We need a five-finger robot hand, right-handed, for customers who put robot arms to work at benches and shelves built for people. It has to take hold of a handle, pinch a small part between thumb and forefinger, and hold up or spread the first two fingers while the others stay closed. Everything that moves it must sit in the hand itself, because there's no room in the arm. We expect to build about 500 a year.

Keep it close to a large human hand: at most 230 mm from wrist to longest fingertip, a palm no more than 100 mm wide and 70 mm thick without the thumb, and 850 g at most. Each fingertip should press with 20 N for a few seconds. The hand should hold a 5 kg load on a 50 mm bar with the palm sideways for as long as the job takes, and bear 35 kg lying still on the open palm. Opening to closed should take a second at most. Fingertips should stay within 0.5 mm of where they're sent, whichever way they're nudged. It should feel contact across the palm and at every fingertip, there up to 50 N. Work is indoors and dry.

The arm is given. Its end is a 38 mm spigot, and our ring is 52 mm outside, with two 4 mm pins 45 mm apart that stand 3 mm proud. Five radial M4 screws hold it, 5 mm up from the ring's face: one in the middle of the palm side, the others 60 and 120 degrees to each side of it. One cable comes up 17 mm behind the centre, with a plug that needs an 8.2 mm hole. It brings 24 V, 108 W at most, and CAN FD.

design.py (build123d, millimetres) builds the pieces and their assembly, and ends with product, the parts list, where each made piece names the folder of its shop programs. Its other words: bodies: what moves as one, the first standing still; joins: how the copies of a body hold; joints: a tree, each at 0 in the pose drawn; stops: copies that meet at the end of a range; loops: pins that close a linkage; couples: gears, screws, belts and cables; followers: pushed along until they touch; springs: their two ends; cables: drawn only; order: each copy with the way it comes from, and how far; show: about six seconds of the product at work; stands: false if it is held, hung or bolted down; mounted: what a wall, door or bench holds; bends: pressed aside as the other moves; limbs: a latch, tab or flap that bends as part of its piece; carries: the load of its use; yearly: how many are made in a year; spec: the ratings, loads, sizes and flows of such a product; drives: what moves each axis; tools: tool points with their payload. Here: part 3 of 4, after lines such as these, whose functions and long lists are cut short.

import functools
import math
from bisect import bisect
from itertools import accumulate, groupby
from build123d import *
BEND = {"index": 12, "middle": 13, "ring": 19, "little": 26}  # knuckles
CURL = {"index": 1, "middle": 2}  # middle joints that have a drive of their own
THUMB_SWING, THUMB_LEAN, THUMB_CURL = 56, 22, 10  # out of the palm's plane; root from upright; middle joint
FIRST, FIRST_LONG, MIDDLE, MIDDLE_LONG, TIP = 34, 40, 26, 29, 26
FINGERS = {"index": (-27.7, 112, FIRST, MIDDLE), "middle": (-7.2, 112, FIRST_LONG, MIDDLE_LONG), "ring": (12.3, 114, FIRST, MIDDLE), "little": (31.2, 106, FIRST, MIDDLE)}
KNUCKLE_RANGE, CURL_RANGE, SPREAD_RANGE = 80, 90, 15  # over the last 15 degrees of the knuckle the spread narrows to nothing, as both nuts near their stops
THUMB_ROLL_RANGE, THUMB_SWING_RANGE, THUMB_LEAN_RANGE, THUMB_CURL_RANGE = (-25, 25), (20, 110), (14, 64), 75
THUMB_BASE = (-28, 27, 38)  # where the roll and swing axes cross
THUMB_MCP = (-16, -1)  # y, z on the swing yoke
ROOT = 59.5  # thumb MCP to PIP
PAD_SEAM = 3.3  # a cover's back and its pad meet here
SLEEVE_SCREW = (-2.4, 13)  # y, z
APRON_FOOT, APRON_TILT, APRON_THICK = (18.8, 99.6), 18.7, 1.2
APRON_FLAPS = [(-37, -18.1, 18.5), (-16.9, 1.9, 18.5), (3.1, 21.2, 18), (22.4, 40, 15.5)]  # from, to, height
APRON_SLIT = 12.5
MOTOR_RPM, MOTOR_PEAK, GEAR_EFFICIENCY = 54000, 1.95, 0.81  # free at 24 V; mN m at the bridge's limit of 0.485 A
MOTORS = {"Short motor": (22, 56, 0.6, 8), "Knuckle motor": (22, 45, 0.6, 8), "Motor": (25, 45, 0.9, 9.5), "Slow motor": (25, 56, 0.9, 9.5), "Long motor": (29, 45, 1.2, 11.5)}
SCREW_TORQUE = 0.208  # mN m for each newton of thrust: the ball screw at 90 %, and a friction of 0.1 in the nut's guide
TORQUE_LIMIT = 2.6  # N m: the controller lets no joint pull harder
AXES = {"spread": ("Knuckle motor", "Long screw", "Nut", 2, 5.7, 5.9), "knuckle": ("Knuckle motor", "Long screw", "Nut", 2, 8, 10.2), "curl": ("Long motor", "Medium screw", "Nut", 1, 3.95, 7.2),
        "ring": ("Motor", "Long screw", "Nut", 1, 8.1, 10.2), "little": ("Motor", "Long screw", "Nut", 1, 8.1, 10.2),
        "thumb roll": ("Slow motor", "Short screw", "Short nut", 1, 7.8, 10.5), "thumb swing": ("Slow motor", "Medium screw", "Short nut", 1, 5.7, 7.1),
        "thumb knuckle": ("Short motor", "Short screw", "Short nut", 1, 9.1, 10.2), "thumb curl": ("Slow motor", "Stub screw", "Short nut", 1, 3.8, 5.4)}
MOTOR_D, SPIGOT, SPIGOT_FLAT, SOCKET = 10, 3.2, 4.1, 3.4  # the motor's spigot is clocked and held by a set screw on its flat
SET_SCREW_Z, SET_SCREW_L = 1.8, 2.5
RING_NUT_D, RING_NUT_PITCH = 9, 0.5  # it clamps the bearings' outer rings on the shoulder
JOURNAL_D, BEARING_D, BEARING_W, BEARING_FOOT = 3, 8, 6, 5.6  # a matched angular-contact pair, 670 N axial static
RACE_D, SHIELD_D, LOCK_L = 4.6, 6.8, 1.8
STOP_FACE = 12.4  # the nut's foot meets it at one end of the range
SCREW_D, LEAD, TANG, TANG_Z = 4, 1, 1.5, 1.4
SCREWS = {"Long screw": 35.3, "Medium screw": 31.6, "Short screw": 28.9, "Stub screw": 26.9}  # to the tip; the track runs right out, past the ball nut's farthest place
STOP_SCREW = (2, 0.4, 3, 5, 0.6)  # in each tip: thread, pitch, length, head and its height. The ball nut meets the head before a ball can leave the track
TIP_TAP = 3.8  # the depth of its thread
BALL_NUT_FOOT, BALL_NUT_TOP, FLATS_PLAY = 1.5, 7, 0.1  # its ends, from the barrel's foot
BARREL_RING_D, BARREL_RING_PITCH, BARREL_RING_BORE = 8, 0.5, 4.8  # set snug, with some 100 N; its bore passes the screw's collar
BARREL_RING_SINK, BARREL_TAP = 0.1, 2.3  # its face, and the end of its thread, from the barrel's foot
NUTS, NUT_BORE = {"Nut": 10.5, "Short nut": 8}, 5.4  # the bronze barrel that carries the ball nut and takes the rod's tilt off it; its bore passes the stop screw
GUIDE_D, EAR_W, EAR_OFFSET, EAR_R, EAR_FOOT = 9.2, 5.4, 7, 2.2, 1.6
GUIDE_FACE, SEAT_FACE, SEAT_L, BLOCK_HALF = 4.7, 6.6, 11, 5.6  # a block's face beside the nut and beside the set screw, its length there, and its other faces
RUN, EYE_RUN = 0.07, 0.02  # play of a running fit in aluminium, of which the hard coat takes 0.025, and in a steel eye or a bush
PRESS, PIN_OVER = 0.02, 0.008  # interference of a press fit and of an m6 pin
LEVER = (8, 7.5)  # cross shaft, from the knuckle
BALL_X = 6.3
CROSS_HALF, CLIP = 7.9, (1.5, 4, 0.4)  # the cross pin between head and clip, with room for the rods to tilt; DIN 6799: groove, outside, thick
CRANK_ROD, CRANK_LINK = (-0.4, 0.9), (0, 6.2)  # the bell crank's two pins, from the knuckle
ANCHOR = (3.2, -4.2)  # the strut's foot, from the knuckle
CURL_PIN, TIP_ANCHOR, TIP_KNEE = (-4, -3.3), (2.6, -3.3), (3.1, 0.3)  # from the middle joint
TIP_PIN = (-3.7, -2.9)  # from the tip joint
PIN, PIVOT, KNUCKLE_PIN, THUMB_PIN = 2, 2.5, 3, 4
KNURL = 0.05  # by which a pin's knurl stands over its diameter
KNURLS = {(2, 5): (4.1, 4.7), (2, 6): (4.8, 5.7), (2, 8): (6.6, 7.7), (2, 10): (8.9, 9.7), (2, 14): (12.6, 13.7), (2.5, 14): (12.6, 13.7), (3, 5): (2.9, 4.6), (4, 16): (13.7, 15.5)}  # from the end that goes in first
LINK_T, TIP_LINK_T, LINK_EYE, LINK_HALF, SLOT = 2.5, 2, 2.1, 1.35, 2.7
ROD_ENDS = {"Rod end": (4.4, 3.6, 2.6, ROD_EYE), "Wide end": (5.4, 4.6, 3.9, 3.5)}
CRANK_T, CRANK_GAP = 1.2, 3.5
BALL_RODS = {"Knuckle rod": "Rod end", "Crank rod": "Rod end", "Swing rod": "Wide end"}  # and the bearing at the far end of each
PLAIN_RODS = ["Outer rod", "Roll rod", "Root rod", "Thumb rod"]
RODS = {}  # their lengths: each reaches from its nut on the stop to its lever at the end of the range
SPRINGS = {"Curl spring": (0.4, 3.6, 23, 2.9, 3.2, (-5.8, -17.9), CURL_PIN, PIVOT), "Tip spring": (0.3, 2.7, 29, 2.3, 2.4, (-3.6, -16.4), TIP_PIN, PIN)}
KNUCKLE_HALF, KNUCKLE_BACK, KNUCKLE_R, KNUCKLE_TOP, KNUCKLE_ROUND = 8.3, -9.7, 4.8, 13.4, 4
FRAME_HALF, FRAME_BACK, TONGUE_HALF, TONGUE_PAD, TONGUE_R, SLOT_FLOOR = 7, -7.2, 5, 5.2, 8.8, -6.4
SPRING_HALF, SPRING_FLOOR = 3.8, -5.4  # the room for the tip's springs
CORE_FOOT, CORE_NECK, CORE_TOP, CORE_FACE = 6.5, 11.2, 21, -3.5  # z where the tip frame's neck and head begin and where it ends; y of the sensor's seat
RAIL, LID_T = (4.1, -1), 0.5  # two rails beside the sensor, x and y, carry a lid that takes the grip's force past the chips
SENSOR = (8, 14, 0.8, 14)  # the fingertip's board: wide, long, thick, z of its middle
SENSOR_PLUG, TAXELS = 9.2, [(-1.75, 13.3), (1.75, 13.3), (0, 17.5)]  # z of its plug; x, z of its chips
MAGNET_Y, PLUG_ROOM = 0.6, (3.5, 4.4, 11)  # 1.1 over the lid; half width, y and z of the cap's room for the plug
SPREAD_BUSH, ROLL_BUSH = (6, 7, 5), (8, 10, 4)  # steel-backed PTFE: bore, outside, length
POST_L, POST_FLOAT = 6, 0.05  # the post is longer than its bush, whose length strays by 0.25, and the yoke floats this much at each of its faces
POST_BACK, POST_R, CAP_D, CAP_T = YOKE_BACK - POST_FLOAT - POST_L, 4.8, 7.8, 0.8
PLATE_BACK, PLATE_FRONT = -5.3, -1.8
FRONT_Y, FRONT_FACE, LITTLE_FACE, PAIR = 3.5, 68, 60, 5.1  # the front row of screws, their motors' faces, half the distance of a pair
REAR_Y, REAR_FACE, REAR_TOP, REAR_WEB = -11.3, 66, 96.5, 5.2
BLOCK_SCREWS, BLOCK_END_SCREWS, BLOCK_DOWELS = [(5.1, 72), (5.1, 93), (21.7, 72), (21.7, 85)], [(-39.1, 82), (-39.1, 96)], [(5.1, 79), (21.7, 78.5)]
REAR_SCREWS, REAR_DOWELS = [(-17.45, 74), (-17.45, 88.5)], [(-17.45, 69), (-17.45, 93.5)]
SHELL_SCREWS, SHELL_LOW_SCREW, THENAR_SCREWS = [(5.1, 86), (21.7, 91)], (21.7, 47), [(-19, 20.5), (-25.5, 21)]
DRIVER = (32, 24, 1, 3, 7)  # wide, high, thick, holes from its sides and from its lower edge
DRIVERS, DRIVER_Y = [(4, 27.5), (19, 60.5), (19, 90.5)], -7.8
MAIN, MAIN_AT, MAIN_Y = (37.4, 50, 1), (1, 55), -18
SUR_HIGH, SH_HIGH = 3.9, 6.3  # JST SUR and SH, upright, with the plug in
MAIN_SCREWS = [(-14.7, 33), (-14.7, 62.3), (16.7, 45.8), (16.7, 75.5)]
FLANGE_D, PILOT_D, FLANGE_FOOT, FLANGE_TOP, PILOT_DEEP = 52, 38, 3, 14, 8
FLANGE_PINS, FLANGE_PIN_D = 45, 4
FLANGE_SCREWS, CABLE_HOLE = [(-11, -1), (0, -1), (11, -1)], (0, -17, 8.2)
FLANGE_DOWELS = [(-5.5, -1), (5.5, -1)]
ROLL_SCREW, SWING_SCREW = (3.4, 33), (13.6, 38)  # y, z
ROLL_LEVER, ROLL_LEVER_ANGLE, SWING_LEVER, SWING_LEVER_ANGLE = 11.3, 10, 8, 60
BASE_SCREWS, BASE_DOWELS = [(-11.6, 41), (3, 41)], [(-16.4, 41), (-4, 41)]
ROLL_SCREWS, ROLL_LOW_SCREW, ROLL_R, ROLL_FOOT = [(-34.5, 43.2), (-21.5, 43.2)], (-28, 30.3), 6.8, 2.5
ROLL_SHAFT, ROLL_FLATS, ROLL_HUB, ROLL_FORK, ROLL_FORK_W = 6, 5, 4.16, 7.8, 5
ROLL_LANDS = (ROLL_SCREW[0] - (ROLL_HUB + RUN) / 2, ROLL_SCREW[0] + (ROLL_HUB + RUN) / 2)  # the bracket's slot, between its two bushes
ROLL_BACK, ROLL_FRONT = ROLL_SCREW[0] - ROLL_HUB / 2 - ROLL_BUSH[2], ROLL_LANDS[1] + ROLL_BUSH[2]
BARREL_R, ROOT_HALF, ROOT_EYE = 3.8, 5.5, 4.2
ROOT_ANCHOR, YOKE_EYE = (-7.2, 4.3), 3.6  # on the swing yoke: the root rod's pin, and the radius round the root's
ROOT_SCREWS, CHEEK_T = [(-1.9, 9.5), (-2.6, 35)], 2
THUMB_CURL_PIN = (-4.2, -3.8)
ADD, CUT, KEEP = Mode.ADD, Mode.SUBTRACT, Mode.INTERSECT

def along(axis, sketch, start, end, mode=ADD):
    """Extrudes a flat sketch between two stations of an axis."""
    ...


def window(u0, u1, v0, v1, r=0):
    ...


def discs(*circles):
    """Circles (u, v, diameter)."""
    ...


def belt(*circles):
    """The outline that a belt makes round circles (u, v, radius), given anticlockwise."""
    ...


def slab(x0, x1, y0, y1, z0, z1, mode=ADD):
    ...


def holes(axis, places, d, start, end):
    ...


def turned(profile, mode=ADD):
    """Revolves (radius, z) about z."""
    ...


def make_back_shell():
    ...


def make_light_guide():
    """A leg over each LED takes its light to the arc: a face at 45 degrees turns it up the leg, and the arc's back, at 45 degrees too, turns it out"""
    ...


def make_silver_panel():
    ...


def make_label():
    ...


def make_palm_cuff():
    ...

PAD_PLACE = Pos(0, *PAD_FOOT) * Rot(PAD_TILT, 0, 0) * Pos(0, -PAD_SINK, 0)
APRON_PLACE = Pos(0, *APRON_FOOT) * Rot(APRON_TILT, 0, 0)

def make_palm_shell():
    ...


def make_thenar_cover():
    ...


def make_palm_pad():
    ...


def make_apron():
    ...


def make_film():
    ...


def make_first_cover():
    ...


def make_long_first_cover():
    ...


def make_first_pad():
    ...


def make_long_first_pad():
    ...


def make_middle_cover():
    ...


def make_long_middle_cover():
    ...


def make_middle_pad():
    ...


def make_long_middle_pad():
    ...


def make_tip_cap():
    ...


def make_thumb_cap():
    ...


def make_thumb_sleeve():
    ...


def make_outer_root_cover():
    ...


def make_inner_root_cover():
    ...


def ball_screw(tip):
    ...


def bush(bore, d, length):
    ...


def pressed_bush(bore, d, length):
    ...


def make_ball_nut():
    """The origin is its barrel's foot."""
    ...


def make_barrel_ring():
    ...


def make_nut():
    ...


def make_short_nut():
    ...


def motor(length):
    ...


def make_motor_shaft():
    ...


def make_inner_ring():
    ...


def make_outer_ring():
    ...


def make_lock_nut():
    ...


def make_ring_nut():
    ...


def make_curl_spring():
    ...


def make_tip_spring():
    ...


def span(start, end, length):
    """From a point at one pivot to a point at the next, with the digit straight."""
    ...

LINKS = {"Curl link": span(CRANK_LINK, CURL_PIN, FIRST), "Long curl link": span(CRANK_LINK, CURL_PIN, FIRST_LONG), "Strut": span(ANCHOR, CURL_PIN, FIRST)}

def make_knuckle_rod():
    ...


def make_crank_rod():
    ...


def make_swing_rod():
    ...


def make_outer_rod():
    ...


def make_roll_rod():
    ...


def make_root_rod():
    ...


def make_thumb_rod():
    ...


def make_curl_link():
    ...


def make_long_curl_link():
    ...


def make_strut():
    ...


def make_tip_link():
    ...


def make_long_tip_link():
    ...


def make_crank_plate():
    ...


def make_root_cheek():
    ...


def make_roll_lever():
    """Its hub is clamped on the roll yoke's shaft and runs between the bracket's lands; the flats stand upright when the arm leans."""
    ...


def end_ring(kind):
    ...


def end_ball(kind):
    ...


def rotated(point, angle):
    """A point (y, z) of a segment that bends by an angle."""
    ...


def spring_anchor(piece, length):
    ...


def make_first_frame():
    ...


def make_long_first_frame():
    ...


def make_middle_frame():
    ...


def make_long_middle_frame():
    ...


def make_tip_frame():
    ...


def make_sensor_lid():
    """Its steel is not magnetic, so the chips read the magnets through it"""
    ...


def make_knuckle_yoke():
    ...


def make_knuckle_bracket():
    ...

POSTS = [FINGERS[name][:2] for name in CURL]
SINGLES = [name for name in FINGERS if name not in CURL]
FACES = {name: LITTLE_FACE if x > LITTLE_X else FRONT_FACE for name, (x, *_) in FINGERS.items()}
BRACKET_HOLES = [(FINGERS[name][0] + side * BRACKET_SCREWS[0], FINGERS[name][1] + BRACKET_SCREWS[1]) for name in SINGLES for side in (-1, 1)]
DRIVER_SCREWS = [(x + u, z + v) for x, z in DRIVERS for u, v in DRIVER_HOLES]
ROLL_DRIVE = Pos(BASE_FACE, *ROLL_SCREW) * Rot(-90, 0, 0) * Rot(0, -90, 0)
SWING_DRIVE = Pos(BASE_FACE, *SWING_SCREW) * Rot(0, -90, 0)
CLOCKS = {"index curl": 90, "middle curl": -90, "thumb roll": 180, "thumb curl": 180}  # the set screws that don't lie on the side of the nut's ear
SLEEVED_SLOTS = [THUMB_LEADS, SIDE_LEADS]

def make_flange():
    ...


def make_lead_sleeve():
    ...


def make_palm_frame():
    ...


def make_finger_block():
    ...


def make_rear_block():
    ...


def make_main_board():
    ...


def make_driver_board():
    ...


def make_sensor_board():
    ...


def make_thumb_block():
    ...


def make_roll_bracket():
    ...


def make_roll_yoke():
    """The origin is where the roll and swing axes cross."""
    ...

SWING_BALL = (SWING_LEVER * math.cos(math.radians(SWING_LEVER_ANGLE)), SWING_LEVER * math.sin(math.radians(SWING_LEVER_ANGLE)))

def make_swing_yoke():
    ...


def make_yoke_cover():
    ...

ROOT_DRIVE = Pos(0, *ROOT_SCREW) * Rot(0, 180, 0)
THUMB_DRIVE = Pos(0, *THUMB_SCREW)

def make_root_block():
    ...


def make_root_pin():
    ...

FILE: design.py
def make_thumb_frame():
    back, lever = FRAME_BACK + 2.2, EAR_W / 2 - 0.2
    with BuildPart() as part:
        along("x", belt((0, 0, 2.7), (0, 12, 2.7), (back, 12, 2.2), (THUMB_CURL_PIN[0], 0, 2.2)), -ROOT_HALF + 0.1, ROOT_HALF - 0.1)
        along("x", belt((0, 0, 2.7), (THUMB_CURL_PIN[0], 0, 2.2), (*THUMB_CURL_PIN, 2.2)), -lever, lever)
        along("x", belt((0, 0, PAD_SEAM), (0, MIDDLE, PAD_SEAM), (back, MIDDLE - 1.5, 2.2), (back, 0, 2.2)) & window(-9, 9, 6.8, 40), -FRAME_HALF, FRAME_HALF)
        slab(-SLOT / 2, SLOT / 2, -2.4, 9, 0, MIDDLE, CUT)
        along("y", window(-SLOT / 2, SLOT / 2, -9, 4, 1.3), -9, 9, CUT)
        along("y", window(-SPRING_HALF, SPRING_HALF, 7.2, MIDDLE, 1.5), SPRING_FLOOR, 9, CUT)
        along("y", window(-TONGUE_HALF - 0.1, TONGUE_HALF + 0.1, MIDDLE - 8.4, MIDDLE + 9, 1.5), -9, 9, CUT)
        along("x", discs((0, 0, PIVOT + RUN), (0, MIDDLE, PIVOT), (*THUMB_CURL_PIN, PIN), (*spring_anchor("Tip spring", MIDDLE), PIN)), -8, 8, CUT)
        holes("x", [SLEEVE_SCREW], 2, -8, 0)
    return part.part


# ---- Standard parts
def dowel(d, length):
    with BuildPart() as part:
        turned([(0, 0), (0.4 * d, 0), (d / 2, 0.1 * d), (d / 2, length - 0.1 * d), (0.4 * d, length), (0, length)])
    return part.part


def knurled_pin(d, length):
    with BuildPart() as part:
        add(dowel(d + PIN_OVER, length))
        along("z", discs((0, 0, d + KNURL)), *KNURLS[d, length])
    return part.part


def screw(d, length, head, high, key=0.0, crown=0.0):
    with BuildPart() as part:
        turned([(0, -length), (0.38 * d, -length), (d / 2, 0.12 * d - length), (d / 2, 0), (head / 2, 0), (head / 2, high - (crown or 0.1 * high)), (head / 2 - (crown or 0.1 * high), high), (0, high)])
        if key:
            with BuildSketch(Plane.XY.offset(high)):
                RegularPolygon(key / 2, 6, major_radius=False)
            extrude(amount=-0.55 * high, mode=CUT)
    return part.part


def make_set_screw():
    with BuildPart() as part:
        turned([(0, -SET_SCREW_L), (0.75, -SET_SCREW_L), (1, 0.24 - SET_SCREW_L), (1, 0), (0, 0)])
        with BuildSketch():
            RegularPolygon(0.45, 6, major_radius=False)
        extrude(amount=-1, mode=CUT)
    return part.part


def make_socket():
    """Its mouth is flush with the floor of the flange's pilot bore"""
    r, mouth = CABLE_HOLE[2] / 2 - 0.05, FLANGE_FOOT + PILOT_DEEP - FLANGE_TOP
    with BuildPart() as part:
        turned([(0, mouth + 6), (r - 0.8, mouth + 6), (r - 0.8, mouth), (r, mouth), (r, 0), (5, 0), (5, 1.2), (r, 1.2), (r, 4.5), (3, 4.5), (3, 6), (0, 6)])
        along("z", discs(*[(1.9 * math.cos(k * math.pi / 3), 1.9 * math.sin(k * math.pi / 3), 0.8) for k in range(6)]), mouth + 1.5, mouth + 6)
    return part.part


def magnet(d, high):
    with BuildPart() as part:
        along("z", discs((0, 0, d)), 0, high)
    return part.part


def make_tip_pin():
    with BuildPart() as part:
        turned([(0, -2 * FRAME_HALF), (1, -2 * FRAME_HALF), (PIVOT / 2, 0.3 - 2 * FRAME_HALF), (PIVOT / 2, -1.8), (PIVOT / 2 + KNURL / 2, -1.6), (PIVOT / 2 + KNURL / 2, 0), (2.2, 0), (2.2, 1.8), (1.8, 2.2), (0, 2.2)])
    return part.part

def make_cross_pin():
    """Its head holds one rod's ball, and the clip in its groove the other."""
    grip = 2 * CROSS_HALF
    with BuildPart() as part:
        add(screw(PIN + PIN_OVER, grip + 1.1, 3.4, 0.9, 1.3, 0.5))
        along("z", discs((0, 0, 3)) - discs((0, 0, CLIP[0])), -grip - CLIP[2] - 0.05, -grip, CUT)
    return part.part


def make_clip():
    groove, d, thick = CLIP
    with BuildPart() as part:
        along("z", discs((0, 0, d)) - discs((0, 0, groove)) - window(-0.64, 0.64, -d, 0), 0, thick)
    return part.part


# ---- Where each copy stands, what it moves with, and how it goes in
PLACES, BODIES = {}, {"palm": []}
JOINS, JOINTS, LOOPS, COUPLES, DRIVES, STOPS, PULLS, TOOLS, BENDS, LIMBS, FOLLOWERS = [[] for _ in range(11)]
X, Y, Z = Vector(1, 0, 0), Vector(0, 1, 0), Vector(0, 0, 1)
UPRIGHT = Location(Plane.YZ)  # stands a flat link in a digit's plane
TO_BACK, TO_PALM, SIDEWAYS = Rot(90, 0, 0), Rot(-90, 0, 0), Rot(0, 90, 0)  # turn z to -y, +y and +x


def put(piece, place, body="palm", **joins):
    PLACES.setdefault(piece, []).append(place)
    copy = f"{piece}-{len(PLACES[piece])}"
    BODIES.setdefault(body, []).append(copy)
    JOINS.extend([copy, other, kind] for kind, others in joins.items() for other in ([others] if isinstance(others, str) else others))
    return copy


def spot(place, *point):
    return [round(v, 4) for v in (place * Pos(*(point or (0, 0, 0)))).position]


def heading(place, way):
    return [round(a - b, 5) for a, b in zip((place * Pos(way)).position, place.position)]


def step(copies, place=None, way=None, travel=30):
    move = {"from": heading(place, way), "travel": travel} if place is not None else {}
    return {"put": [copies] if isinstance(copies, str) else list(copies), **move}


def led_in(copies, place, *moves):
    return {**step(copies), "path": [heading(place, move) for move in moves]}


def group(name, steps, *move):
    return [{"group": name, "steps": steps}, step("@" + name, *move)]


def hinge(name, on, place, way=-X, limits=None, kind="hinge", moves=None):
    JOINTS.append({"name": name, "type": kind, "on": on, "moves": moves or name, "at": spot(place), "axis": heading(place, way), **({"range": list(limits)} if limits else {})})


def loop(first, second, place, ball=False):
    LOOPS.append({"between": [first, second], "at": spot(place), "axis": heading(place, X), **({"type": "ball"} if ball else {})})


def bent(place, point, angle=0):
    """The frame at a point (y, z) of another, bent toward the palm."""
    return place * Pos(0, *point) * Rot(-angle, 0, 0)


def lean(start, end):
    return math.degrees(math.atan2(end[0] - start[0], end[1] - start[1]))


def swung(pivot, point, target, length):
    """The angle by which a point turns about its pivot to come a link's length from a target."""
    r, d = math.dist(pivot, point), math.dist(pivot, target)
    opening = math.degrees(math.acos((r * r + d * d - length * length) / (2 * r * d)))
    return min(((lean(pivot, target) + side * opening - lean(pivot, point) + 180) % 360 - 180 for side in (-1, 1)), key=abs)


def seen(place, other):
    """The origin of another frame as (y, z) of this one."""
    return tuple((place.inverse() * other).position)[1:]


def pin(d, length, place, body, holders, side=1):
    """A hardened pin along x, whose knurl bites in the wall that it enters by. A rod's ball sits on its plain part, with retaining compound"""
    copy = put(f"Pin {d}x{length}", place * Pos(-side * length / 2, 0, 0) * Rot(0, side * 90, 0), body, press=holders)
    return copy, step(copy, place, side * X, 30)


def screws(piece, points, y, way, body="palm"):
    """Screws at (x, z) whose heads bear at y and face a way."""
    return step([put(piece, Pos(x, y, z) * (TO_PALM if way > 0 else TO_BACK), body) for x, z in points], Pos(), way * Y, 60)


def drive(name, kind, place, body, block, rod, end, home, driven):
    """A motor, its ball screw and nut, and the rod from there to an end on the driven body; home is that end with the nut on its stop. Gives the copies, and the steps in which they go in."""
    screw_body, nut_body, rod_body, balled = f"{name} screw", f"{name} nut", f"{name} rod", rod in BALL_RODS
    motor_piece, screw_piece, nut_piece = AXES[kind][:3]
    x, y, z = (place.inverse() * end).position
    reach = RODS[rod] = round((place * Pos(0, EAR_OFFSET, STOP_FACE + NUTS[nut_piece])).position.sub(home.position).length - 0.005, 2)
    eye = place * Pos(0, EAR_OFFSET, z - math.sqrt(reach ** 2 - x ** 2 - (y - EAR_OFFSET) ** 2))
    line = eye * Rot(-lean((EAR_OFFSET, seen(place, eye)[1]), (y, z)), 0, 0) * Rot(0, math.degrees(math.asin(x / reach)), 0)
    clocked, seat = place * Rot(0, 0, CLOCKS.get(name, 0)), place * Pos(0, 0, BEARING_FOOT)
    gear_motor = [put(motor_piece, clocked, body), put(f"{motor_piece} shaft", place, screw_body)]
    set_screw = put("Set screw", clocked * Pos(0, SPIGOT_FLAT + SET_SCREW_L, SET_SCREW_Z) * TO_PALM, body)
    bearings = [put("Screw bearing inner ring", seat, screw_body), put("Screw bearing outer ring", seat, body)]
    lock, ring_nut = put("Lock nut", seat * Pos(0, 0, -LOCK_L), screw_body), put("Ring nut", place, body)
    barrel, link = put(nut_piece, eye, nut_body), put(rod, line * Rot(90, 0, 0) * Rot(0, 90, 0), rod_body)
    foot = eye * Pos(0, -EAR_OFFSET, -NUTS[nut_piece])
    lead, barrel_ring = [put(screw_piece, place, screw_body), put(f"{screw_piece} nut", foot, nut_body)], put("Barrel ring", foot, nut_body)
    stop_screw = put("Stop screw", place * Pos(0, 0, SCREWS[screw_piece]), screw_body)
    nut_pin, pinning = pin(PIN, 5, eye, nut_body, barrel)
    rod_steps, far_ball = [step(link)], None
    if balled:
        for bearing, along_rod, centre, carrier in (("Rod end", 0, eye, nut_body), (BALL_RODS[rod], reach, end, driven)):
            ring, far_ball = put(f"{bearing} ring", line * Pos(0, 0, along_rod) * SIDEWAYS, rod_body, press=link), put(f"{bearing} ball", centre * SIDEWAYS, carrier)
            rod_steps.append(step([ring, far_ball], line, X, 8))
            JOINS.extend([[far_ball, nut_pin, "press"]] * (carrier == nut_body))
    hinge(screw_body, body, place, Z)
    hinge(nut_body, body, eye, Z, kind="slide")
    hinge(rod_body, nut_body, line if balled else eye, Z if balled else X, kind="ball" if balled else "hinge")
    loop(rod_body, driven, end, balled)
    COUPLES.append({"follows": screw_body, "drive": nut_body, "ratio": -360 / LEAD, "between": lead, "unit": True})
    spindle = [*group(screw_body, [step(lead), step(stop_screw, place, Z, 10)], place, -Z, 35), step(barrel_ring, place, -Z, 35)]
    return {"rod": rod_steps, "spindle": spindle, "barrel": barrel, "pinning": pinning, "ball": far_ball, "motor": gear_motor, "stop": [barrel, block], "nut pin": nut_pin, "place": place,
            "clamping": [step(part, place, -Z, 20) for part in (bearings, lock, ring_nut)], "fixing": [step(gear_motor, place, -Z, 8), step(set_screw, clocked, Y, 10)]}


def barrel_with_rod(unit):
    return [*unit["rod"], step(unit["barrel"], unit["place"], -Z, 20), unit["pinning"], *unit["spindle"]]


def built_in(name, unit, rod=True):
    """A drive goes into its block: the barrel with its screw from the guide's end, the bearings and the motor from the other."""
    barrel = barrel_with_rod(unit) if rod else [step(unit["barrel"]), *unit["spindle"]]
    return [*group(f"{name} barrel", barrel, unit["place"], Z, 45), *unit["clamping"], *unit["fixing"]]


def drives(joint, kind, unit, also=None, stop=None):
    """Torques at the shortest lever, speed at the mean one. stop: the end of the range at which the nut is on its stop."""
    motor_piece, _, _, rods, shortest, mean = AXES[kind]
    _, ratio, rated, _ = MOTORS[motor_piece]
    gain = ratio * GEAR_EFFICIENCY / SCREW_TORQUE * rods * shortest / 1000
    speed = math.degrees(MOTOR_RPM / 60 / ratio * LEAD / mean)
    DRIVES.append({"joint": joint, "by": unit["motor"], "rated": round(rated * gain, 2), "peak": min(round(MOTOR_PEAK * gain, 2), TORQUE_LIMIT), "speed": round(speed), **({"with": also} if also else {})})
    if stop is not None:
        STOPS.append({"joint": joint, "at": next(j for j in JOINTS if j["name"] == joint)["range"][stop], "between": unit["stop"]})


def sprung(piece, place, length, body, eye, pulled):
    """The two springs from the anchor pin of a segment to a pin of the next. They lie slack while that pin goes through their hooks; a tool then draws them to the anchor pin, which goes in last."""
    anchor, (x, *_, eye_d) = spring_anchor(piece, length), SPRINGS[piece][4:]
    line = bent(place, anchor, lean(anchor, seen(place, eye)))
    pair = []
    for side in (-1, 1):
        pair.append(put(piece, line * Pos(side * x, 0, -PIN / 2), body))
        PULLS.append({"copy": pair[-1], "from": [body, spot(line, side * x, 0, -PIN / 2)], "to": [pulled, spot(line, side * x, 0, seen(line, eye)[1] + eye_d / 2)]})
    return pair, bent(place, anchor)


def fingertip(name, before, place, middle, length, cap, link_piece):
    """The tip, the crossed link that curls it with the middle joint, and its springs."""
    anchor = bent(before[1], TIP_ANCHOR)
    joint, pin_at = (0, length), (TIP_PIN[0], length + TIP_PIN[1])
    tip = bent(place, joint, swung(joint, pin_at, seen(place, anchor), span(TIP_ANCHOR, TIP_PIN, length)))
    eye = bent(tip, TIP_PIN)
    link = put(link_piece, bent(place, seen(place, anchor), lean(seen(place, anchor), seen(place, eye)) - lean(TIP_ANCHOR, pin_at)) * UPRIGHT, f"{name} tip link")
    frame = put("Tip frame", tip, f"{name} tip")
    sensor = put("Sensor board", tip * Pos(0, CORE_FACE, SENSOR[3]) * TO_PALM, f"{name} tip", glue=frame)  # on transfer tape
    lid = put("Sensor lid", tip * Pos(0, RAIL[1] + LID_T / 2, CORE_NECK) * TO_BACK, f"{name} tip", glue=frame)
    skin = put(cap, tip, f"{name} tip", snap=frame, glue=lid)
    fields = [put("Tip magnet", tip * Pos(x, MAGNET_Y, z) * TO_PALM, f"{name} tip", press=skin) for x, z in TAXELS]
    springs, spring_pin = sprung("Tip spring", place, length, middle, eye, f"{name} tip")
    hinge(f"{name} tip", middle, tip)
    hinge(f"{name} tip link", before[0], anchor)
    loop(f"{name} tip link", f"{name} tip", eye)
    TOOLS.append({"on": skin, "at": spot(tip, 0, 3, 20), "payload_kg": 1})  # the hand's 5 kg, shared by five digits
    capping = [step(sensor, tip, Y, 12), step(lid, tip, Y, 12), *group(f"{name} cap", [step(skin), *(led_in(field, tip, -2.9 * Y, -30 * Z) for field in fields)], tip, Z, 35)]
    return tip, anchor, link, [step(springs, place, -Y, 10), step(frame, tip, Z, 20), pin(PIN, 10, eye, f"{name} tip", frame)[1]], spring_pin, capping


def flap(name, pad, others):
    """The finger folds its flap of the apron forward as it closes."""
    x0, x1, top = APRON_FLAPS[list(FINGERS).index(name)]
    root = top - APRON_SLIT
    LIMBS.append({"name": f"{name} flap", "of": "Apron-1", "box": [[x0 - 0.3, -1, root], [x1 + 0.3, 3, top + 1]], "at": spot(APRON_PLACE, (x0 + x1) / 2, APRON_THICK / 2, root), "axis": [-1, 0, 0], "range": [0, 110]})
    FOLLOWERS.append({"joint": f"{name} flap", "between": [f"{name} flap", pad], "toward": -1})
    BENDS.extend([f"{name} flap", other] for other in others)


FRAMES, UNITS = {}, {}
frame, finger_block, rear_block, thumb_block = [put(piece, Pos()) for piece in ("Palm frame", "Finger block", "Rear block", "Thumb block")]


def finger(name):
    """Gives the steps that build a finger, and what pins it to its rods."""
    x, z, first_l, middle_l = FINGERS[name]
    named = lambda piece: f"Long {piece.lower()}" if first_l == FIRST_LONG else piece
    base, first_body, middle_body, link_body = Pos(x, 0, z), f"{name} knuckle", f"{name} curl", f"{name} curl link"
    first, closed = bent(base, (0, 0), BEND[name]), bent(base, (0, 0), KNUCKLE_RANGE)
    joint, lever, curl_at = (0, first_l), bent(first, LEVER), (CURL_PIN[0], first_l + CURL_PIN[1])
    curl = CURL.get(name) or swung(joint, curl_at, rotated(ANCHOR, -BEND[name]), LINKS["Strut"])
    middle = bent(first, joint, curl)
    curl_eye = bent(middle, CURL_PIN)
    first_frame_, middle_frame_ = put(named("First frame"), first, first_body), put(named("Middle frame"), middle, middle_body)
    knuckle_range = (-BEND[name], KNUCKLE_RANGE - BEND[name])
    springs, spring_pin = sprung("Curl spring", first, first_l, first_body, curl_eye, middle_body)
    steps, anchoring = [step(first_frame_)], step(put("Dowel 2x14", spring_pin * Pos(-FRAME_HALF, 0, 0) * SIDEWAYS, first_body, press=first_frame_), base, X)
    if name in CURL:
        carrier, crank_body = f"{name} spread", f"{name} crank"
        support = put("Knuckle yoke", base, carrier)
        hinge(carrier, "palm", base, Y, (-SPREAD_RANGE, SPREAD_RANGE))
        hinge(first_body, carrier, first, limits=knuckle_range)
        hinge(middle_body, first_body, middle, limits=(-curl, CURL_RANGE - curl))
        crank = bent(first, LEVER, swung(LEVER, CRANK_LINK, seen(first, curl_eye), LINKS[named("Curl link")])) * Pos(0, -LEVER[0], -LEVER[1])
        hinge(crank_body, first_body, lever)
        foot, foot_body = bent(crank, CRANK_LINK), crank_body
        plates = [put("Crank plate", crank * Pos(side * (CRANK_GAP + CRANK_T) / 2, 0, 0) * UPRIGHT, crank_body) for side in (-1, 1)]
        rear = UNITS[middle_body] = drive(middle_body, "curl", Pos(x, REAR_Y, REAR_FACE), "palm", rear_block, "Crank rod", bent(crank, CRANK_ROD), bent(closed, CRANK_ROD), crank_body)
        pair = [drive(f"{name} {side_name}", "knuckle", Pos(x + side * PAIR, FRONT_Y, FRONT_FACE), "palm", finger_block, "Knuckle rod", *(frame_ * Pos(side * BALL_X, *LEVER) for frame_ in (first, closed)), first_body)
                for side_name, side in (("left", -1), ("right", 1))]
        UNITS[carrier], UNITS[first_body] = pair
        drives(carrier, "spread", pair[0], first_body)
        drives(first_body, "knuckle", pair[1], carrier, stop=1)
        drives(middle_body, "curl", rear, first_body)
    else:
        support, foot, foot_body = put("Knuckle bracket", base), bent(base, ANCHOR), "palm"
        carrier = "palm"
        hinge(first_body, carrier, first, limits=knuckle_range)
        hinge(middle_body, first_body, middle)
        UNITS[first_body] = drive(first_body, name, Pos(x, FRONT_Y, FACES[name]), "palm", finger_block, "Outer rod", lever, bent(closed, LEVER), first_body)
        drives(first_body, name, UNITS[first_body], stop=1)
        STOPS.append({"joint": first_body, "at": knuckle_range[0], "between": [UNITS[first_body]["barrel"], support]})
    link = put(named("Curl link") if name in CURL else "Strut", bent(first, seen(first, foot), lean(seen(first, foot), seen(first, curl_eye))) * UPRIGHT, link_body)
    hinge(link_body, foot_body, foot)
    loop(link_body, middle_body, curl_eye)
    knuckle_pins = [pin(KNUCKLE_PIN, 5, base * Pos(side * (KNUCKLE_HALF - 2.5), 0, 0), first_body, first_frame_, side)[1] for side in (-1, 1)]
    if name in CURL:
        side = -1 if name == "index" else 1
        shaft = put("Cross pin", lever * Pos(side * CROSS_HALF, 0, 0) * Rot(0, side * 90, 0), first_body, press=[first_frame_, pair[0]["ball"], pair[1]["ball"]])
        crank_pins = [pin(PIN, 6, foot, crank_body, plates)[1], pin(PIN, 6, bent(crank, CRANK_ROD), crank_body, [*plates, rear["ball"]])[1]]
        steps += group(crank_body, [*barrel_with_rod(rear), step(plates[0], base, -X), step(link, base, X), step(plates[1], base, X), *crank_pins], first, Y, 40)
        steps += [step(support, base, -Y), *knuckle_pins]
        clip = put("Clip", lever * Pos(-side * CROSS_HALF, 0, 0) * Rot(0, -side * 90, 0), first_body, snap=shaft)
        pinning = [step(shaft, base, side * X, 20), step(clip, first, Y, 10)]
    else:
        steps += group(f"{name} bracket", [step(support), step(link, base, Z), pin(PIN, 10, foot, "palm", support)[1]], first, Y, 40) + knuckle_pins
        pinning = pin(PIN, 10, lever, first_body, first_frame_)[1]
    tip, anchor, tip_link_, tipping, spring_pin, capping = fingertip(name, (first_body, bent(first, joint)), middle, middle_body, middle_l, "Tip cap", named("Tip link"))
    steps += [step(copy, base, side * X, 10) for copy, side in zip(springs, (-1, 1))]
    steps += [step(tip_link_, middle, Y, 20), pin(PIN, 8, anchor, first_body, first_frame_)[1], *tipping, step(middle_frame_, middle, -Y, 25)]
    steps += [pin(PIVOT, 14, curl_eye, middle_body, middle_frame_)[1], pin(PIVOT, 14, middle, middle_body, middle_frame_)[1], pin(PIN, 14, spring_pin, middle_body, middle_frame_)[1], anchoring]
    for segment, place, body, holder in (("First", first, first_body, first_frame_), ("Middle", middle, middle_body, middle_frame_)):
        cover, pad = put(named(f"{segment} cover"), place, body, glue=holder), put(named(f"{segment} pad"), place, body, glue=holder)
        steps += [step(cover, place, -Y, 25), step(pad, place, Y, 25)]
        if segment == "First":
            flap(name, pad, [holder, cover])
    steps.append(step(put("Tip pin", tip * Pos(-FRAME_HALF, 0, 0) * Rot(0, -90, 0), middle_body, press=middle_frame_), tip, -X))
    FRAMES[name] = first, middle, tip
    return {"group": name, "steps": steps + capping}, pinning


def thumb_frames(rolled, swing_angle, lean_angle, curl_angle):
    """The frames of the thumb's segments in a pose, and the ends of its four rods."""
    roll = Pos(THUMB_BASE) * Rot(0, rolled, 0)
    swing = roll * Rot(0, 0, -90 - swing_angle)
    root = bent(swing, THUMB_MCP, -lean_angle)
    middle = bent(root, (0, ROOT), curl_angle)
    lever = roll * Pos(0, ROLL_SCREW[0] - THUMB_BASE[1], 0) * TO_BACK * Rot(0, 0, ROLL_LEVER_ANGLE)
    ends = {"roll": lever * Pos(0, -ROLL_LEVER, 0) * SIDEWAYS, "swing": swing * Pos(*SWING_BALL, 0) * Rot(0, -90, 0), "knuckle": bent(swing, ROOT_ANCHOR), "curl": bent(middle, THUMB_CURL_PIN)}
    return roll, swing, root, middle, lever, ends


def thumb():
    pose = {"roll": 0, "swing": THUMB_SWING, "knuckle": THUMB_LEAN, "curl": THUMB_CURL}
    homes = {"roll": THUMB_ROLL_RANGE[0], "swing": THUMB_SWING_RANGE[0], "knuckle": THUMB_LEAN_RANGE[0], "curl": 0}
    roll, swing, root, middle, lever, ends = thumb_frames(*pose.values())
    hinge("thumb roll", "palm", roll, Y, THUMB_ROLL_RANGE)
    hinge("thumb swing", "thumb roll", swing, -Z, [limit - THUMB_SWING for limit in THUMB_SWING_RANGE])
    hinge("thumb knuckle", "thumb swing", root, limits=[THUMB_LEAN - limit for limit in THUMB_LEAN_RANGE[::-1]])
    hinge("thumb curl", "thumb knuckle", middle, limits=(-THUMB_CURL, THUMB_CURL_RANGE - THUMB_CURL))
    roll_yoke, roll_lever, swing_yoke = put("Roll yoke", roll, "thumb roll"), put("Roll lever", lever, "thumb roll"), put("Swing yoke", swing, "thumb swing")
    block, thumb_frame = put("Root block", root, "thumb knuckle"), put("Thumb frame", middle, "thumb curl")
    for axis, place, body, seat, rod, driven in (("roll", ROLL_DRIVE, "palm", thumb_block, "Roll rod", "thumb roll"), ("swing", SWING_DRIVE, "palm", thumb_block, "Swing rod", "thumb swing"),
                                                 ("knuckle", root * ROOT_DRIVE, "thumb knuckle", block, "Root rod", "thumb swing"), ("curl", root * THUMB_DRIVE, "thumb knuckle", block, "Thumb rod", "thumb curl")):
        _, _, home_root, _, _, home_ends = thumb_frames(*{**pose, axis: homes[axis]}.values())
        home = home_ends[axis] if body == "palm" else root * home_root.inverse() * home_ends[axis]
        UNITS[f"thumb {axis}"] = drive(f"thumb {axis}", f"thumb {axis}", place, body, seat, rod, ends[axis], home, driven)
        drives(f"thumb {axis}", f"thumb {axis}", UNITS[f"thumb {axis}"], stop=int(axis == "knuckle"))
    rolling, swinging, leaning, curling = [UNITS[f"thumb {axis}"] for axis in ends]
    tip, anchor, link, tipping, spring_pin, capping = fingertip("thumb", ("thumb knuckle", bent(root, (0, ROOT))), middle, "thumb curl", MIDDLE, "Thumb cap", "Tip link")
    FRAMES["thumb"] = root, middle, tip

    steps = [step(block), *built_in("thumb curl", curling), *built_in("thumb knuckle", leaning), step(swing_yoke, swing, -Z), pin(PIN, 10, ends["knuckle"], "thumb swing", swing_yoke)[1]]
    steps += [step(thumb_frame, root, Z, 30), pin(PIN, 5, ends["curl"], "thumb curl", thumb_frame)[1]]
    steps += group("thumb tip", [step(link), *tipping], middle, Y, 25) + [pin(PIVOT, 14, tip, "thumb curl", thumb_frame)[1], pin(PIN, 14, spring_pin, "thumb curl", thumb_frame)[1]]
    cheeks, covers = [], [step(put("Yoke cover", swing, "thumb swing", glue=swing_yoke), swing, -Z)]
    for side, cover in ((-1, "Inner root cover"), (1, "Outer root cover")):
        facing = lambda x, point: root * Pos(side * x, *point) * Rot(0, side * 90, 0)
        cheeks.append(put("Root cheek", root * Pos(side * (ROOT_HALF + CHEEK_T / 2), 0, 0) * UPRIGHT, "thumb knuckle"))
        steps += [step(cheeks[-1], root, side * X), step([put("Screw M2x6", facing(ROOT_HALF + CHEEK_T, point), "thumb knuckle") for point in ROOT_SCREWS], root, side * X)]
        covers += [step(put(cover, root, "thumb knuckle", snap=["Inner root cover-1"] * (side > 0)), root, side * X), step(put("Screw M1.6x4", facing(ROOT_HALF + CHEEK_T + 1, (0, 0)), "thumb knuckle"), root, side * X)]
    steps += [step(put("Root pin", root * SIDEWAYS, "thumb knuckle", press=cheeks), root, X), pin(PIN, 14, anchor, "thumb knuckle", cheeks)[1], pin(PIVOT, 14, middle, "thumb knuckle", cheeks)[1]]
    steps += [step(put("Thumb sleeve", middle, "thumb curl", press=thumb_frame), middle, Z, 55), step(put("Screw M2x3", middle * Pos(-FRAME_HALF, *SLEEVE_SCREW) * Rot(0, -90, 0), "thumb curl"), middle, -X), *capping]
    steps += group("swing rod", swinging["rod"], roll, X, 20) + [pin(PIN, 10, ends["swing"], "thumb swing", [swing_yoke, swinging["ball"]], -1)[1]]
    steps += [step(roll_yoke, roll, -Y), pin(THUMB_PIN, 16, roll * SIDEWAYS, "thumb roll", roll_yoke)[1], *covers]

    base = [step(thumb_block), *built_in("thumb roll", rolling), step(roll_lever, roll, -X), pin(PIN, 5, ends["roll"], "thumb roll", roll_lever)[1], *built_in("thumb swing", swinging, rod=False)]
    bracket, on_axis = put("Roll bracket", Pos()), lambda y: Pos(THUMB_BASE[0], y, THUMB_BASE[2]) * TO_PALM
    rear_bush, front_bush = [put("Roll bush", on_axis(y), press=seats) for y, seats in ((ROLL_LANDS[0] - ROLL_BUSH[2], [bracket, frame]), (ROLL_LANDS[1], bracket))]
    base = group("thumb block", base, roll, Y, 40) + [dowels(BASE_DOWELS, thumb_block), screws("Screw M2.5x8", BASE_SCREWS, PLATE_BACK, -1), led_in(bracket, roll, -20 * X, 30 * Y)]
    base += [step(rear_bush, roll, -Y), screws("Screw M2x8", ROLL_SCREWS, PLATE_BACK, -1), screws("Screw M2x6", [ROLL_LOW_SCREW], PLATE_BACK, -1), step(front_bush, roll, Y)]  # the rear bush is the bracket's pilot in the frame
    last = [step(swinging["nut pin"], roll, Z, 12), step(put("Roll sleeve", on_axis(ROLL_BACK), "thumb roll"), roll, -Y), screws("Wafer screw", [THUMB_BASE[::2]], ROLL_BACK, -1, "thumb roll")]
    return base, group("thumb", steps, roll, Y, 50) + last


def dowels(points, block, piece="Dowel 2x6", y=PLATE_BACK):
    """They take the screws' thrust from a block into the frame."""
    return step([put(piece, Pos(x, y, z) * TO_PALM, press=[frame, block]) for x, z in points], HERE, -Y)


HERE = Pos()
# Every screw, lock nut, ring nut and barrel ring goes in with thread locker, and every ball screw, crown, guide and pivot with grease
# Each block but the rear one is built and run in aside with its drives. A comb holds the rods upright until their pins are in.
BUILT = {name: finger(name) for name in FINGERS}
ORDER = [step(frame), step([put("Spread bush", Pos(x, POST_BACK + (POST_L - SPREAD_BUSH[2]) / 2, z) * TO_PALM, press=frame) for x, z in POSTS], HERE, -Y)]
for name in CURL:
    ORDER += [BUILT[name][0], step("@" + name, HERE, Y, 50), screws("Wafer screw", [FINGERS[name][:2]], POST_BACK - POST_FLOAT, -1, f"{name} spread")]
front = [step(finger_block), *(one for name, unit in UNITS.items() if not name.endswith("curl") for one in built_in(name, unit, rod=name.split()[0] in CURL))]
ORDER += [*group("finger block", front, HERE, Y, 40), dowels(BLOCK_DOWELS, finger_block), screws("Screw M2.5x8", BLOCK_SCREWS, PLATE_BACK, -1), screws("Screw M2x8", BLOCK_END_SCREWS, PLATE_BACK, -1)]
ORDER += [one for name in CURL for one in BUILT[name][1]]
ORDER.append(led_in(rear_block, HERE, -21 * Z, -30 * Y))  # it slides over the two barrels and their screws
ORDER += [*(one for name in CURL for one in UNITS[f"{name} curl"]["clamping"]), dowels(REAR_DOWELS, rear_block, "Dowel 2x8", PLATE_BACK - REAR_WEB + 0.4), screws("Screw M2.5x8", REAR_SCREWS, PLATE_BACK - REAR_WEB, -1)]
ORDER.append(step([put("Lead sleeve", Pos(x, 0, z), press=frame) for x, z in SLEEVED_SLOTS], HERE, -Y))
for name in SINGLES:
    unit = UNITS[f"{name} knuckle"]
    ORDER += [step(unit["rod"][0]["put"], HERE, Y), unit["pinning"], BUILT[name][0], step("@" + name, HERE, Z, 140), BUILT[name][1]]
ORDER.append(screws("Screw M2x8", BRACKET_HOLES, PLATE_BACK, -1))
thumb_base, thumb_itself = thumb()
flange = put("Flange", HERE)
flange_pins = [put("Dowel 4x10", Pos(side * FLANGE_PINS / 2, 0, 0), press=flange) for side in (-1, 1)]
ORDER += [*thumb_base, step(flange, HERE, -Z), step(flange_pins, HERE, -Z), step([put("Dowel 2x6", Pos(x, y, FLANGE_FOOT + PILOT_DEEP + 0.2), press=[frame, flange]) for x, y in FLANGE_DOWELS], HERE, -Z)]
ORDER.append(step([put("Screw M4x8", Pos(x, y, FLANGE_FOOT + PILOT_DEEP) * Rot(180, 0, 0)) for x, y in FLANGE_SCREWS], HERE, -Z))
palm_shell = put("Palm shell", HERE)
ORDER += [step(palm_shell, HERE, Y, 70), screws("Screw M2x6", SHELL_SCREWS, FRONT_Y + GUIDE_FACE + 2.5, 1), screws("Screw M2x6", [SHELL_LOW_SCREW], PLATE_FRONT + 2.5, 1)]
ORDER += [step(put("Touch film", PAD_PLACE, glue=palm_shell), PAD_PLACE, Y), step(put("Palm pad", PAD_PLACE, snap=palm_shell), PAD_PLACE, Y), step(put("Apron", APRON_PLACE, snap=palm_shell), APRON_PLACE, Y)]
ORDER += [*thumb_itself, step(put("Thenar cover", HERE), HERE, -X, 60), screws("Tapping screw", THENAR_SCREWS, PLATE_BACK, -1)]
for name in CURL:
    unit = UNITS[f"{name} curl"]
    ORDER += [led_in(unit["motor"], HERE, -3.4 * Z, -30 * Y), unit["fixing"][1]]
ORDER += [step([put("Driver board", Pos(x, DRIVER_Y, z) * TO_BACK) for x, z in DRIVERS], HERE, -Y), screws("Screw M2x5", DRIVER_SCREWS, DRIVER_Y - DRIVER[2], -1)]
ORDER.append(led_in(put("Socket", Pos(*CABLE_HOLE[:2], FLANGE_TOP), glue=flange), HERE, 3.5 * Z, -30 * Y))
back_shell = put("Back shell", HERE)
ORDER += [step(back_shell, HERE, -Y, 50), step(put("Main board", Pos(MAIN_AT[0], MAIN_Y, MAIN_AT[1]) * TO_BACK), HERE, -Y), screws("Screw M2x16", MAIN_SCREWS, MAIN_Y - MAIN[2], -1)]
ORDER.append(step(put("Light guide", HERE, glue=back_shell), HERE, -Y))
panel = put("Silver panel", HERE, snap=flange)
magnets = [put("Panel magnet", Pos(x, MAIN_Y - MAIN[2] - 2, z) * TO_BACK, glue=panel, magnet=f"Screw M2x16-{MAIN_SCREWS.index((x, z)) + 1}") for x, z in MAIN_SCREWS[1::2]]
ORDER += group("panel", [step(panel), step(magnets, HERE, Y), step(put("Label", HERE, glue=panel), HERE, -Y)], HERE, -Y, 50)
ORDER.append(step(put("Palm cuff", HERE, snap=flange), HERE, Y, 50))


def copies(piece, shape):
    return [place * shape for place in PLACES[piece]]


if __name__ == "__main__":
    assembly = Compound(children=[
        *copies("Flange", make_flange()),  # Flange
        *copies("Roll bracket", make_roll_bracket()),  # Roll bracket
        *copies("Roll lever", make_roll_lever()),  # Roll lever
        *copies("First frame", make_first_frame()),  # First frame
        *copies("Long first frame", make_long_first_frame()),  # Long first frame
        *copies("Palm frame", make_palm_frame()),  # Palm frame
        *copies("Finger block", make_finger_block()),  # Finger block
        *copies("Rear block", make_rear_block()),  # Rear block
        *copies("Thumb block", make_thumb_block()),  # Thumb block
        *copies("Root block", make_root_block()),  # Root block
        *copies("Roll yoke", make_roll_yoke()),  # Roll yoke
        *copies("Swing yoke", make_swing_yoke()),  # Swing yoke
        *copies("Knuckle bracket", make_knuckle_bracket()),  # Knuckle bracket
        *copies("Middle frame", make_middle_frame()),  # Middle frame
        *copies("Long middle frame", make_long_middle_frame()),  # Long middle frame
        *copies("Thumb frame", make_thumb_frame()),  # Thumb frame
        *copies("Tip frame", make_tip_frame()),  # Tip frame
        *copies("Knuckle yoke", make_knuckle_yoke()),  # Knuckle yoke
        *copies("Knuckle rod", make_knuckle_rod()),  # Knuckle rod
        *copies("Crank rod", make_crank_rod()),  # Crank rod
        *copies("Swing rod", make_swing_rod()),  # Swing rod
        *copies("Root pin", make_root_pin()),  # Root pin
        *copies("Outer rod", make_outer_rod()),  # Outer rod
        *copies("Roll rod", make_roll_rod()),  # Roll rod
        *copies("Root rod", make_root_rod()),  # Root rod
        *copies("Thumb rod", make_thumb_rod()),  # Thumb rod
        *copies("Curl link", make_curl_link()),  # Curl link
        *copies("Long curl link", make_long_curl_link()),  # Long curl link
        *copies("Strut", make_strut()),  # Strut
        *copies("Tip link", make_tip_link()),  # Tip link
        *copies("Long tip link", make_long_tip_link()),  # Long tip link
        *copies("Crank plate", make_crank_plate()),  # Crank plate
        *copies("Root cheek", make_root_cheek()),  # Root cheek
        *copies("Sensor lid", make_sensor_lid()),  # Sensor lid
        *copies("Nut", make_nut()),  # Nut
        *copies("Short nut", make_short_nut()),  # Short nut
        *copies("Curl spring", make_curl_spring()),  # Curl spring
        *copies("Tip spring", make_tip_spring()),  # Tip spring
        *copies("Back shell", make_back_shell()),  # Back shell
        *copies("Palm shell", make_palm_shell()),  # Palm shell
        *copies("Thenar cover", make_thenar_cover()),  # Thenar cover
        *copies("Outer root cover", make_outer_root_cover()),  # Outer root cover
        *copies("Inner root cover", make_inner_root_cover()),  # Inner root cover
        *copies("Yoke cover", make_yoke_cover()),  # Yoke cover
        *copies("First cover", make_first_cover()),  # First cover
        *copies("Long first cover", make_long_first_cover()),  # Long first cover
        *copies("Middle cover", make_middle_cover()),  # Middle cover
        *copies("Long middle cover", make_long_middle_cover()),  # Long middle cover
        *copies("First pad", make_first_pad()),  # First pad
        *copies("Long first pad", make_long_first_pad()),  # Long first pad

        *copies("Middle pad", make_middle_pad()),  # Middle pad
        *copies("Long middle pad", make_long_middle_pad()),  # Long middle pad
        *copies("Silver panel", make_silver_panel()),  # Silver panel
        *copies("Palm cuff", make_palm_cuff()),  # Palm cuff
        *copies("Light guide", make_light_guide()),  # Light guide
        *copies("Tip cap", make_tip_cap()),  # Tip cap
        *copies("Thumb cap", make_thumb_cap()),  # Thumb cap
        *copies("Thumb sleeve", make_thumb_sleeve()),  # Thumb sleeve
        *copies("Palm pad", make_palm_pad()),  # Palm pad
        *copies("Apron", make_apron()),  # Apron
        *copies("Main board", make_main_board()),  # Main board
        *copies("Driver board", make_driver_board()),  # Driver board
        *copies("Sensor board", make_sensor_board()),  # Sensor board
        *copies("Short motor", motor(MOTORS["Short motor"][0])),  # Short motor
        *copies("Short motor shaft", make_motor_shaft()),  # Short motor shaft
        *copies("Knuckle motor", motor(MOTORS["Knuckle motor"][0])),  # Knuckle motor
        *copies("Knuckle motor shaft", make_motor_shaft()),  # Knuckle motor shaft
        *copies("Motor", motor(MOTORS["Motor"][0])),  # Motor
        *copies("Motor shaft", make_motor_shaft()),  # Motor shaft
        *copies("Slow motor", motor(MOTORS["Slow motor"][0])),  # Slow motor
        *copies("Slow motor shaft", make_motor_shaft()),  # Slow motor shaft
        *copies("Long motor", motor(MOTORS["Long motor"][0])),  # Long motor
        *copies("Long motor shaft", make_motor_shaft()),  # Long motor shaft
        *copies("Stub screw", ball_screw(SCREWS["Stub screw"])),  # Stub screw
        *copies("Stub screw nut", make_ball_nut()),  # Stub screw nut
        *copies("Short screw", ball_screw(SCREWS["Short screw"])),  # Short screw
        *copies("Short screw nut", make_ball_nut()),  # Short screw nut
        *copies("Medium screw", ball_screw(SCREWS["Medium screw"])),  # Medium screw
        *copies("Medium screw nut", make_ball_nut()),  # Medium screw nut
        *copies("Long screw", ball_screw(SCREWS["Long screw"])),  # Long screw
        *copies("Long screw nut", make_ball_nut()),  # Long screw nut
        *copies("Screw bearing inner ring", make_inner_ring()),  # Screw bearing inner ring
        *copies("Screw bearing outer ring", make_outer_ring()),  # Screw bearing outer ring
        *copies("Spread bush", pressed_bush(*SPREAD_BUSH)),  # Spread bush
        *copies("Roll bush", pressed_bush(*ROLL_BUSH)),  # Roll bush
        *copies("Roll sleeve", bush(ROLL_SHAFT + EYE_RUN, ROLL_BUSH[0] - EYE_RUN, ROLL_BUSH[2])),  # Roll sleeve
        *copies("Rod end ring", end_ring("Rod end")),  # Rod end ring
        *copies("Rod end ball", end_ball("Rod end")),  # Rod end ball
        *copies("Wide end ring", end_ring("Wide end")),  # Wide end ring
        *copies("Wide end ball", end_ball("Wide end")),  # Wide end ball
        *copies("Lock nut", make_lock_nut()),  # Lock nut
        *copies("Ring nut", make_ring_nut()),  # Ring nut
        *copies("Barrel ring", make_barrel_ring()),  # Barrel ring
        *copies("Set screw", make_set_screw()),  # Set screw
        *copies("Stop screw", screw(STOP_SCREW[0], *STOP_SCREW[2:], 1.3)),  # Stop screw
        *copies("Wafer screw", screw(3, 4, CAP_D, CAP_T, 2)),  # Wafer screw
        *copies("Tip pin", make_tip_pin()),  # Tip pin
        *copies("Cross pin", make_cross_pin()),  # Cross pin
        *copies("Clip", make_clip()),  # Clip
        *copies("Pin 2x8", knurled_pin(2, 8)),  # Pin 2x8
        *copies("Pin 2x5", knurled_pin(2, 5)),  # Pin 2x5
        *copies("Pin 3x5", knurled_pin(3, 5)),  # Pin 3x5
        *copies("Pin 2x6", knurled_pin(2, 6)),  # Pin 2x6
        *copies("Pin 2x10", knurled_pin(2, 10)),  # Pin 2x10
        *copies("Pin 2.5x14", knurled_pin(2.5, 14)),  # Pin 2.5x14
        *copies("Pin 2x14", knurled_pin(2, 14)),  # Pin 2x14
        *copies("Pin 4x16", knurled_pin(4, 16)),  # Pin 4x16
        *copies("Dowel 2x6", dowel(2, 6)),  # Dowel 2x6
        *copies("Dowel 2x8", dowel(2, 8)),  # Dowel 2x8
        *copies("Dowel 2x14", dowel(2, 14)),  # Dowel 2x14
        *copies("Dowel 4x10", dowel(4, 10)),  # Dowel 4x10
        *copies("Lead sleeve", make_lead_sleeve()),  # Lead sleeve
        *copies("Screw M2x3", screw(2, 3, 3.8, 2, 1.5)),  # Screw M2x3
        *copies("Screw M2x5", screw(2, 5, 3.8, 2, 1.5)),  # Screw M2x5
        *copies("Screw M2x6", screw(2, 6, 3.8, 2, 1.5)),  # Screw M2x6
        *copies("Screw M2x8", screw(2, 8, 3.8, 2, 1.5)),  # Screw M2x8
        *copies("Screw M2x16", screw(2, 16, 3.8, 2, 1.5)),  # Screw M2x16
        *copies("Screw M4x8", screw(4, 8, 7, 4, 3)),  # Screw M4x8
        *copies("Screw M2.5x8", screw(2.5, 8, 4.7, 1.4, 1.5, 0.9)),  # Screw M2.5x8
        *copies("Screw M1.6x4", screw(1.6, 4, 3.2, 1.3, 1, 0.6)),  # Screw M1.6x4
        *copies("Tapping screw", screw(2.2, 9.5, 4.2, 1.8, 1.3, 0.7)),  # Tapping screw
        *copies("Tip magnet", magnet(2, 1)),  # Tip magnet
        *copies("Panel magnet", magnet(4, 2)),  # Panel magnet
        *copies("Socket", make_socket()),  # Socket
        *copies("Touch film", make_film()),  # Touch film
        *copies("Label", make_label()),  # Label
    ])

GREY, SOFT_GREY, SILVER, ANODISED = "#68686c plastic", "#646468 rubber", "#c4c5c7 paint", "#707276 anodised"
MADE = {
    ("aluminium 7075-T6", "aluminium"): ["Flange", "Roll bracket"],
    ("aluminium 7075-T6", "#a4a6a9 anodised"): ["First frame", "Long first frame"],
    ("aluminium 7075-T6", ANODISED): ["Palm frame", "Finger block", "Rear block", "Thumb block", "Root block", "Roll lever", "Swing yoke", "Knuckle bracket", "Middle frame", "Long middle frame", "Thumb frame", "Tip frame"],
    ("stainless steel 420", "stainless steel"): ["Knuckle yoke", "Roll yoke", *BALL_RODS, *PLAIN_RODS, *LINKS, "Tip link", "Long tip link", "Crank plate"],
    ("stainless steel 303", "stainless steel"): ["Root pin"],
    ("stainless steel 304", "stainless steel"): ["Root cheek"],
    ("stainless steel 316", "stainless steel"): ["Sensor lid"],
    ("spring steel", "steel"): [*SPRINGS],
    ("phosphor bronze", "bronze"): [*NUTS],
    ("PA12", GREY): ["Back shell", "Palm shell", "Thenar cover", "Outer root cover", "Inner root cover", "Yoke cover", "First cover", "Long first cover", "Middle cover", "Long middle cover", "First pad", "Long first pad", "Middle pad", "Long middle pad"],
    ("PA12", SILVER): ["Silver panel", "Palm cuff"],
    ("resin", "#1668ff plastic"): ["Light guide"],  # translucent
    ("silicone", SOFT_GREY): ["Tip cap", "Thumb cap", "Thumb sleeve", "Palm pad", "Apron"],
    ("FR4", "green plastic"): ["Main board", "Driver board", "Sensor board"],
}
PIECES = {piece: {"folder": piece.lower().replace(" ", "_"), "material": material, "finish": finish} for (material, finish), pieces in MADE.items() for piece in pieces}
thread = lambda male, d, pitch, start, end: {"threads": [{"male": male, "d": d, "pitch": pitch, "from": [0, 0, start], "to": [0, 0, end]}]}
steel = lambda name, **more: {"bought": name, "material": "stainless steel 304", "finish": "stainless steel", **more}
hardened = lambda name, **more: steel(name, material="bearing steel 100Cr6", **more)
for piece, (length, ratio, rated, grams) in MOTORS.items():
    sold_as = f"coreless planetary gear motor 10 x {length}, 24 V, {rated} mN m, {ratio}:1, with encoder"
    PIECES.update({piece: steel(sold_as, grams=grams), f"{piece} shaft": steel(sold_as)})
for piece, tip in SCREWS.items():  # ground to order, with their ends
    sold_as = f"ball screw {SCREW_D} x {LEAD} with preloaded, crowned nut, {tip - TANG_Z:g} long"
    ends = thread(True, JOURNAL_D, 0.5, SOCKET, BEARING_FOOT + 0.5)["threads"] + thread(False, *STOP_SCREW[:2], tip, tip - TIP_TAP)["threads"]
    PIECES.update({piece: hardened(sold_as, threads=ends), f"{piece} nut": hardened(sold_as)})
PIECES.update({
    **{f"Screw bearing {ring} ring": hardened("angular contact bearing pair 3 x 8 x 6, matched back to back, preloaded") for ring in ("inner", "outer")},
    **{f"{kind} {part}": hardened(f"spherical plain bearing {PIN} x {d} x {wide}, PTFE-lined, no play") for kind, (d, _, wide, _) in ROD_ENDS.items() for part in ("ring", "ball")},  # made to order, below the catalogue sizes
    **{piece: {"bought": "steel-backed PTFE bush {} x {} x {}".format(*size), "material": "sintered bronze", "finish": "bronze"} for piece, size in (("Spread bush", SPREAD_BUSH), ("Roll bush", ROLL_BUSH))},
    "Roll sleeve": hardened("ground inner ring 6 x 8 x 4"),
    "Lock nut": steel("thin nut M3", **thread(False, JOURNAL_D, 0.5, 0, LOCK_L)),
    "Ring nut": steel("slotted ring nut M9 x 0.5", **thread(True, RING_NUT_D, RING_NUT_PITCH, SOCKET, BEARING_FOOT)),
    "Barrel ring": hardened("hardened slotted ring nut M8 x 0.5", **thread(True, BARREL_RING_D, BARREL_RING_PITCH, BARREL_RING_SINK, BALL_NUT_FOOT)),
    "Set screw": {"bought": "ISO4026 M2x2.5"},
    "Cross pin": hardened("hardened clevis pin with head and groove, 2 m6 x 15.8"), "Clip": {"bought": f"DIN6799 {CLIP[0]}"},
    "Wafer screw": steel("wafer head screw M3x4", **thread(True, 3, 0.5, 0, -4)),
    "Stop screw": steel("wafer head screw M2x3", **thread(True, *STOP_SCREW[:2], 0, -STOP_SCREW[2])),
    "Tip pin": steel("knurled headed pin 2.5 x 14"),
    **{piece: {"bought": f"hardened knurled pin {piece[4:]}", "material": "bearing steel 100Cr6", "finish": "stainless steel"} for piece in PLACES if piece.startswith("Pin ")},
    **{piece: {"bought": "ISO2338 " + piece[6:]} for piece in PLACES if piece.startswith("Dowel ")},
    "Lead sleeve": {"bought": "silicone sleeving 6 x 0.5", "material": "silicone", "finish": "black rubber"},
    **{f"Screw {size}": {"bought": f"{standard} {size}"} for standard, sizes in (("ISO4762", ("M2x3", "M2x5", "M2x6", "M2x8", "M2x16", "M4x8")), ("ISO7380", ("M2.5x8",))) for size in sizes},
    "Screw M1.6x4": {"bought": "ISO7045 M1.6x4", "finish": "blackened steel"}, "Tapping screw": {"bought": "TAPPING 2.2x9.5"},
    "Tip magnet": {"bought": "MAGNET 2x1"}, "Panel magnet": {"bought": "MAGNET 4x2"},
    "Socket": {"bought": "circular socket 8 mm, 6 poles of 3 A, 24 V", "material": "brass C360", "finish": "chrome"},
    "Touch film": {"bought": "capacitive touch film 23 x 38 with tail, 144 cells and approach, I2C", "material": "PET", "finish": "black plastic"},
    "Label": {"bought": "self-adhesive type label 27 x 7", "material": "PET", "finish": "#8c8d90 plastic"},
})
CABLES = []


def cable(d, *runs):
    """A lead over corners; each run is a body, its frame, and points in that frame. A fourth number is the radius of a bend that flexes."""
    points = [(body, Vector(spot(place, *point[:3])), point[3] if len(point) > 3 else 3.4 * d) for body, place, *corners in runs for point in corners]
    ways = [(b[1] - a[1]).normalized() for a, b in zip(points, points[1:])]
    through = [(*points[0][:2], ways[0])]
    for (body, corner, radius), before, after in zip(points[1:], ways, ways[1:]):
        bend = radius * math.tan(math.radians(before.get_angle(after)) / 2)
        through += [(body, corner - before * bend, before), (body, corner + after * bend, after)] if bend > 0.3 else [(body, corner, (before + after).normalized())]
    through.append((*points[-1][:2], ways[-1]))
    CABLES.append({"d": d, "finish": "#b06a1c plastic", "through": [[body, [round(v, 2) for v in point], [round(v, 3) for v in way]] for body, point, way in through]})


def in_palm(*points):
    return "palm", HERE, *points


def driver_plug(k, plug, y, high=SUR_HIGH):
    x, z = DRIVERS[k][0] + plug[0], DRIVERS[k][1] + plug[1]
    return (x, y, z), (x, DRIVER_Y - DRIVER[2] - high, z)


def main_plug(plug, rise=2):
    x, y, z = MAIN_AT[0] + plug[0], MAIN_Y - MAIN[2] - SH_HIGH, MAIN_AT[1] + plug[1]
    return (x, y - rise, z), (x, y, z)
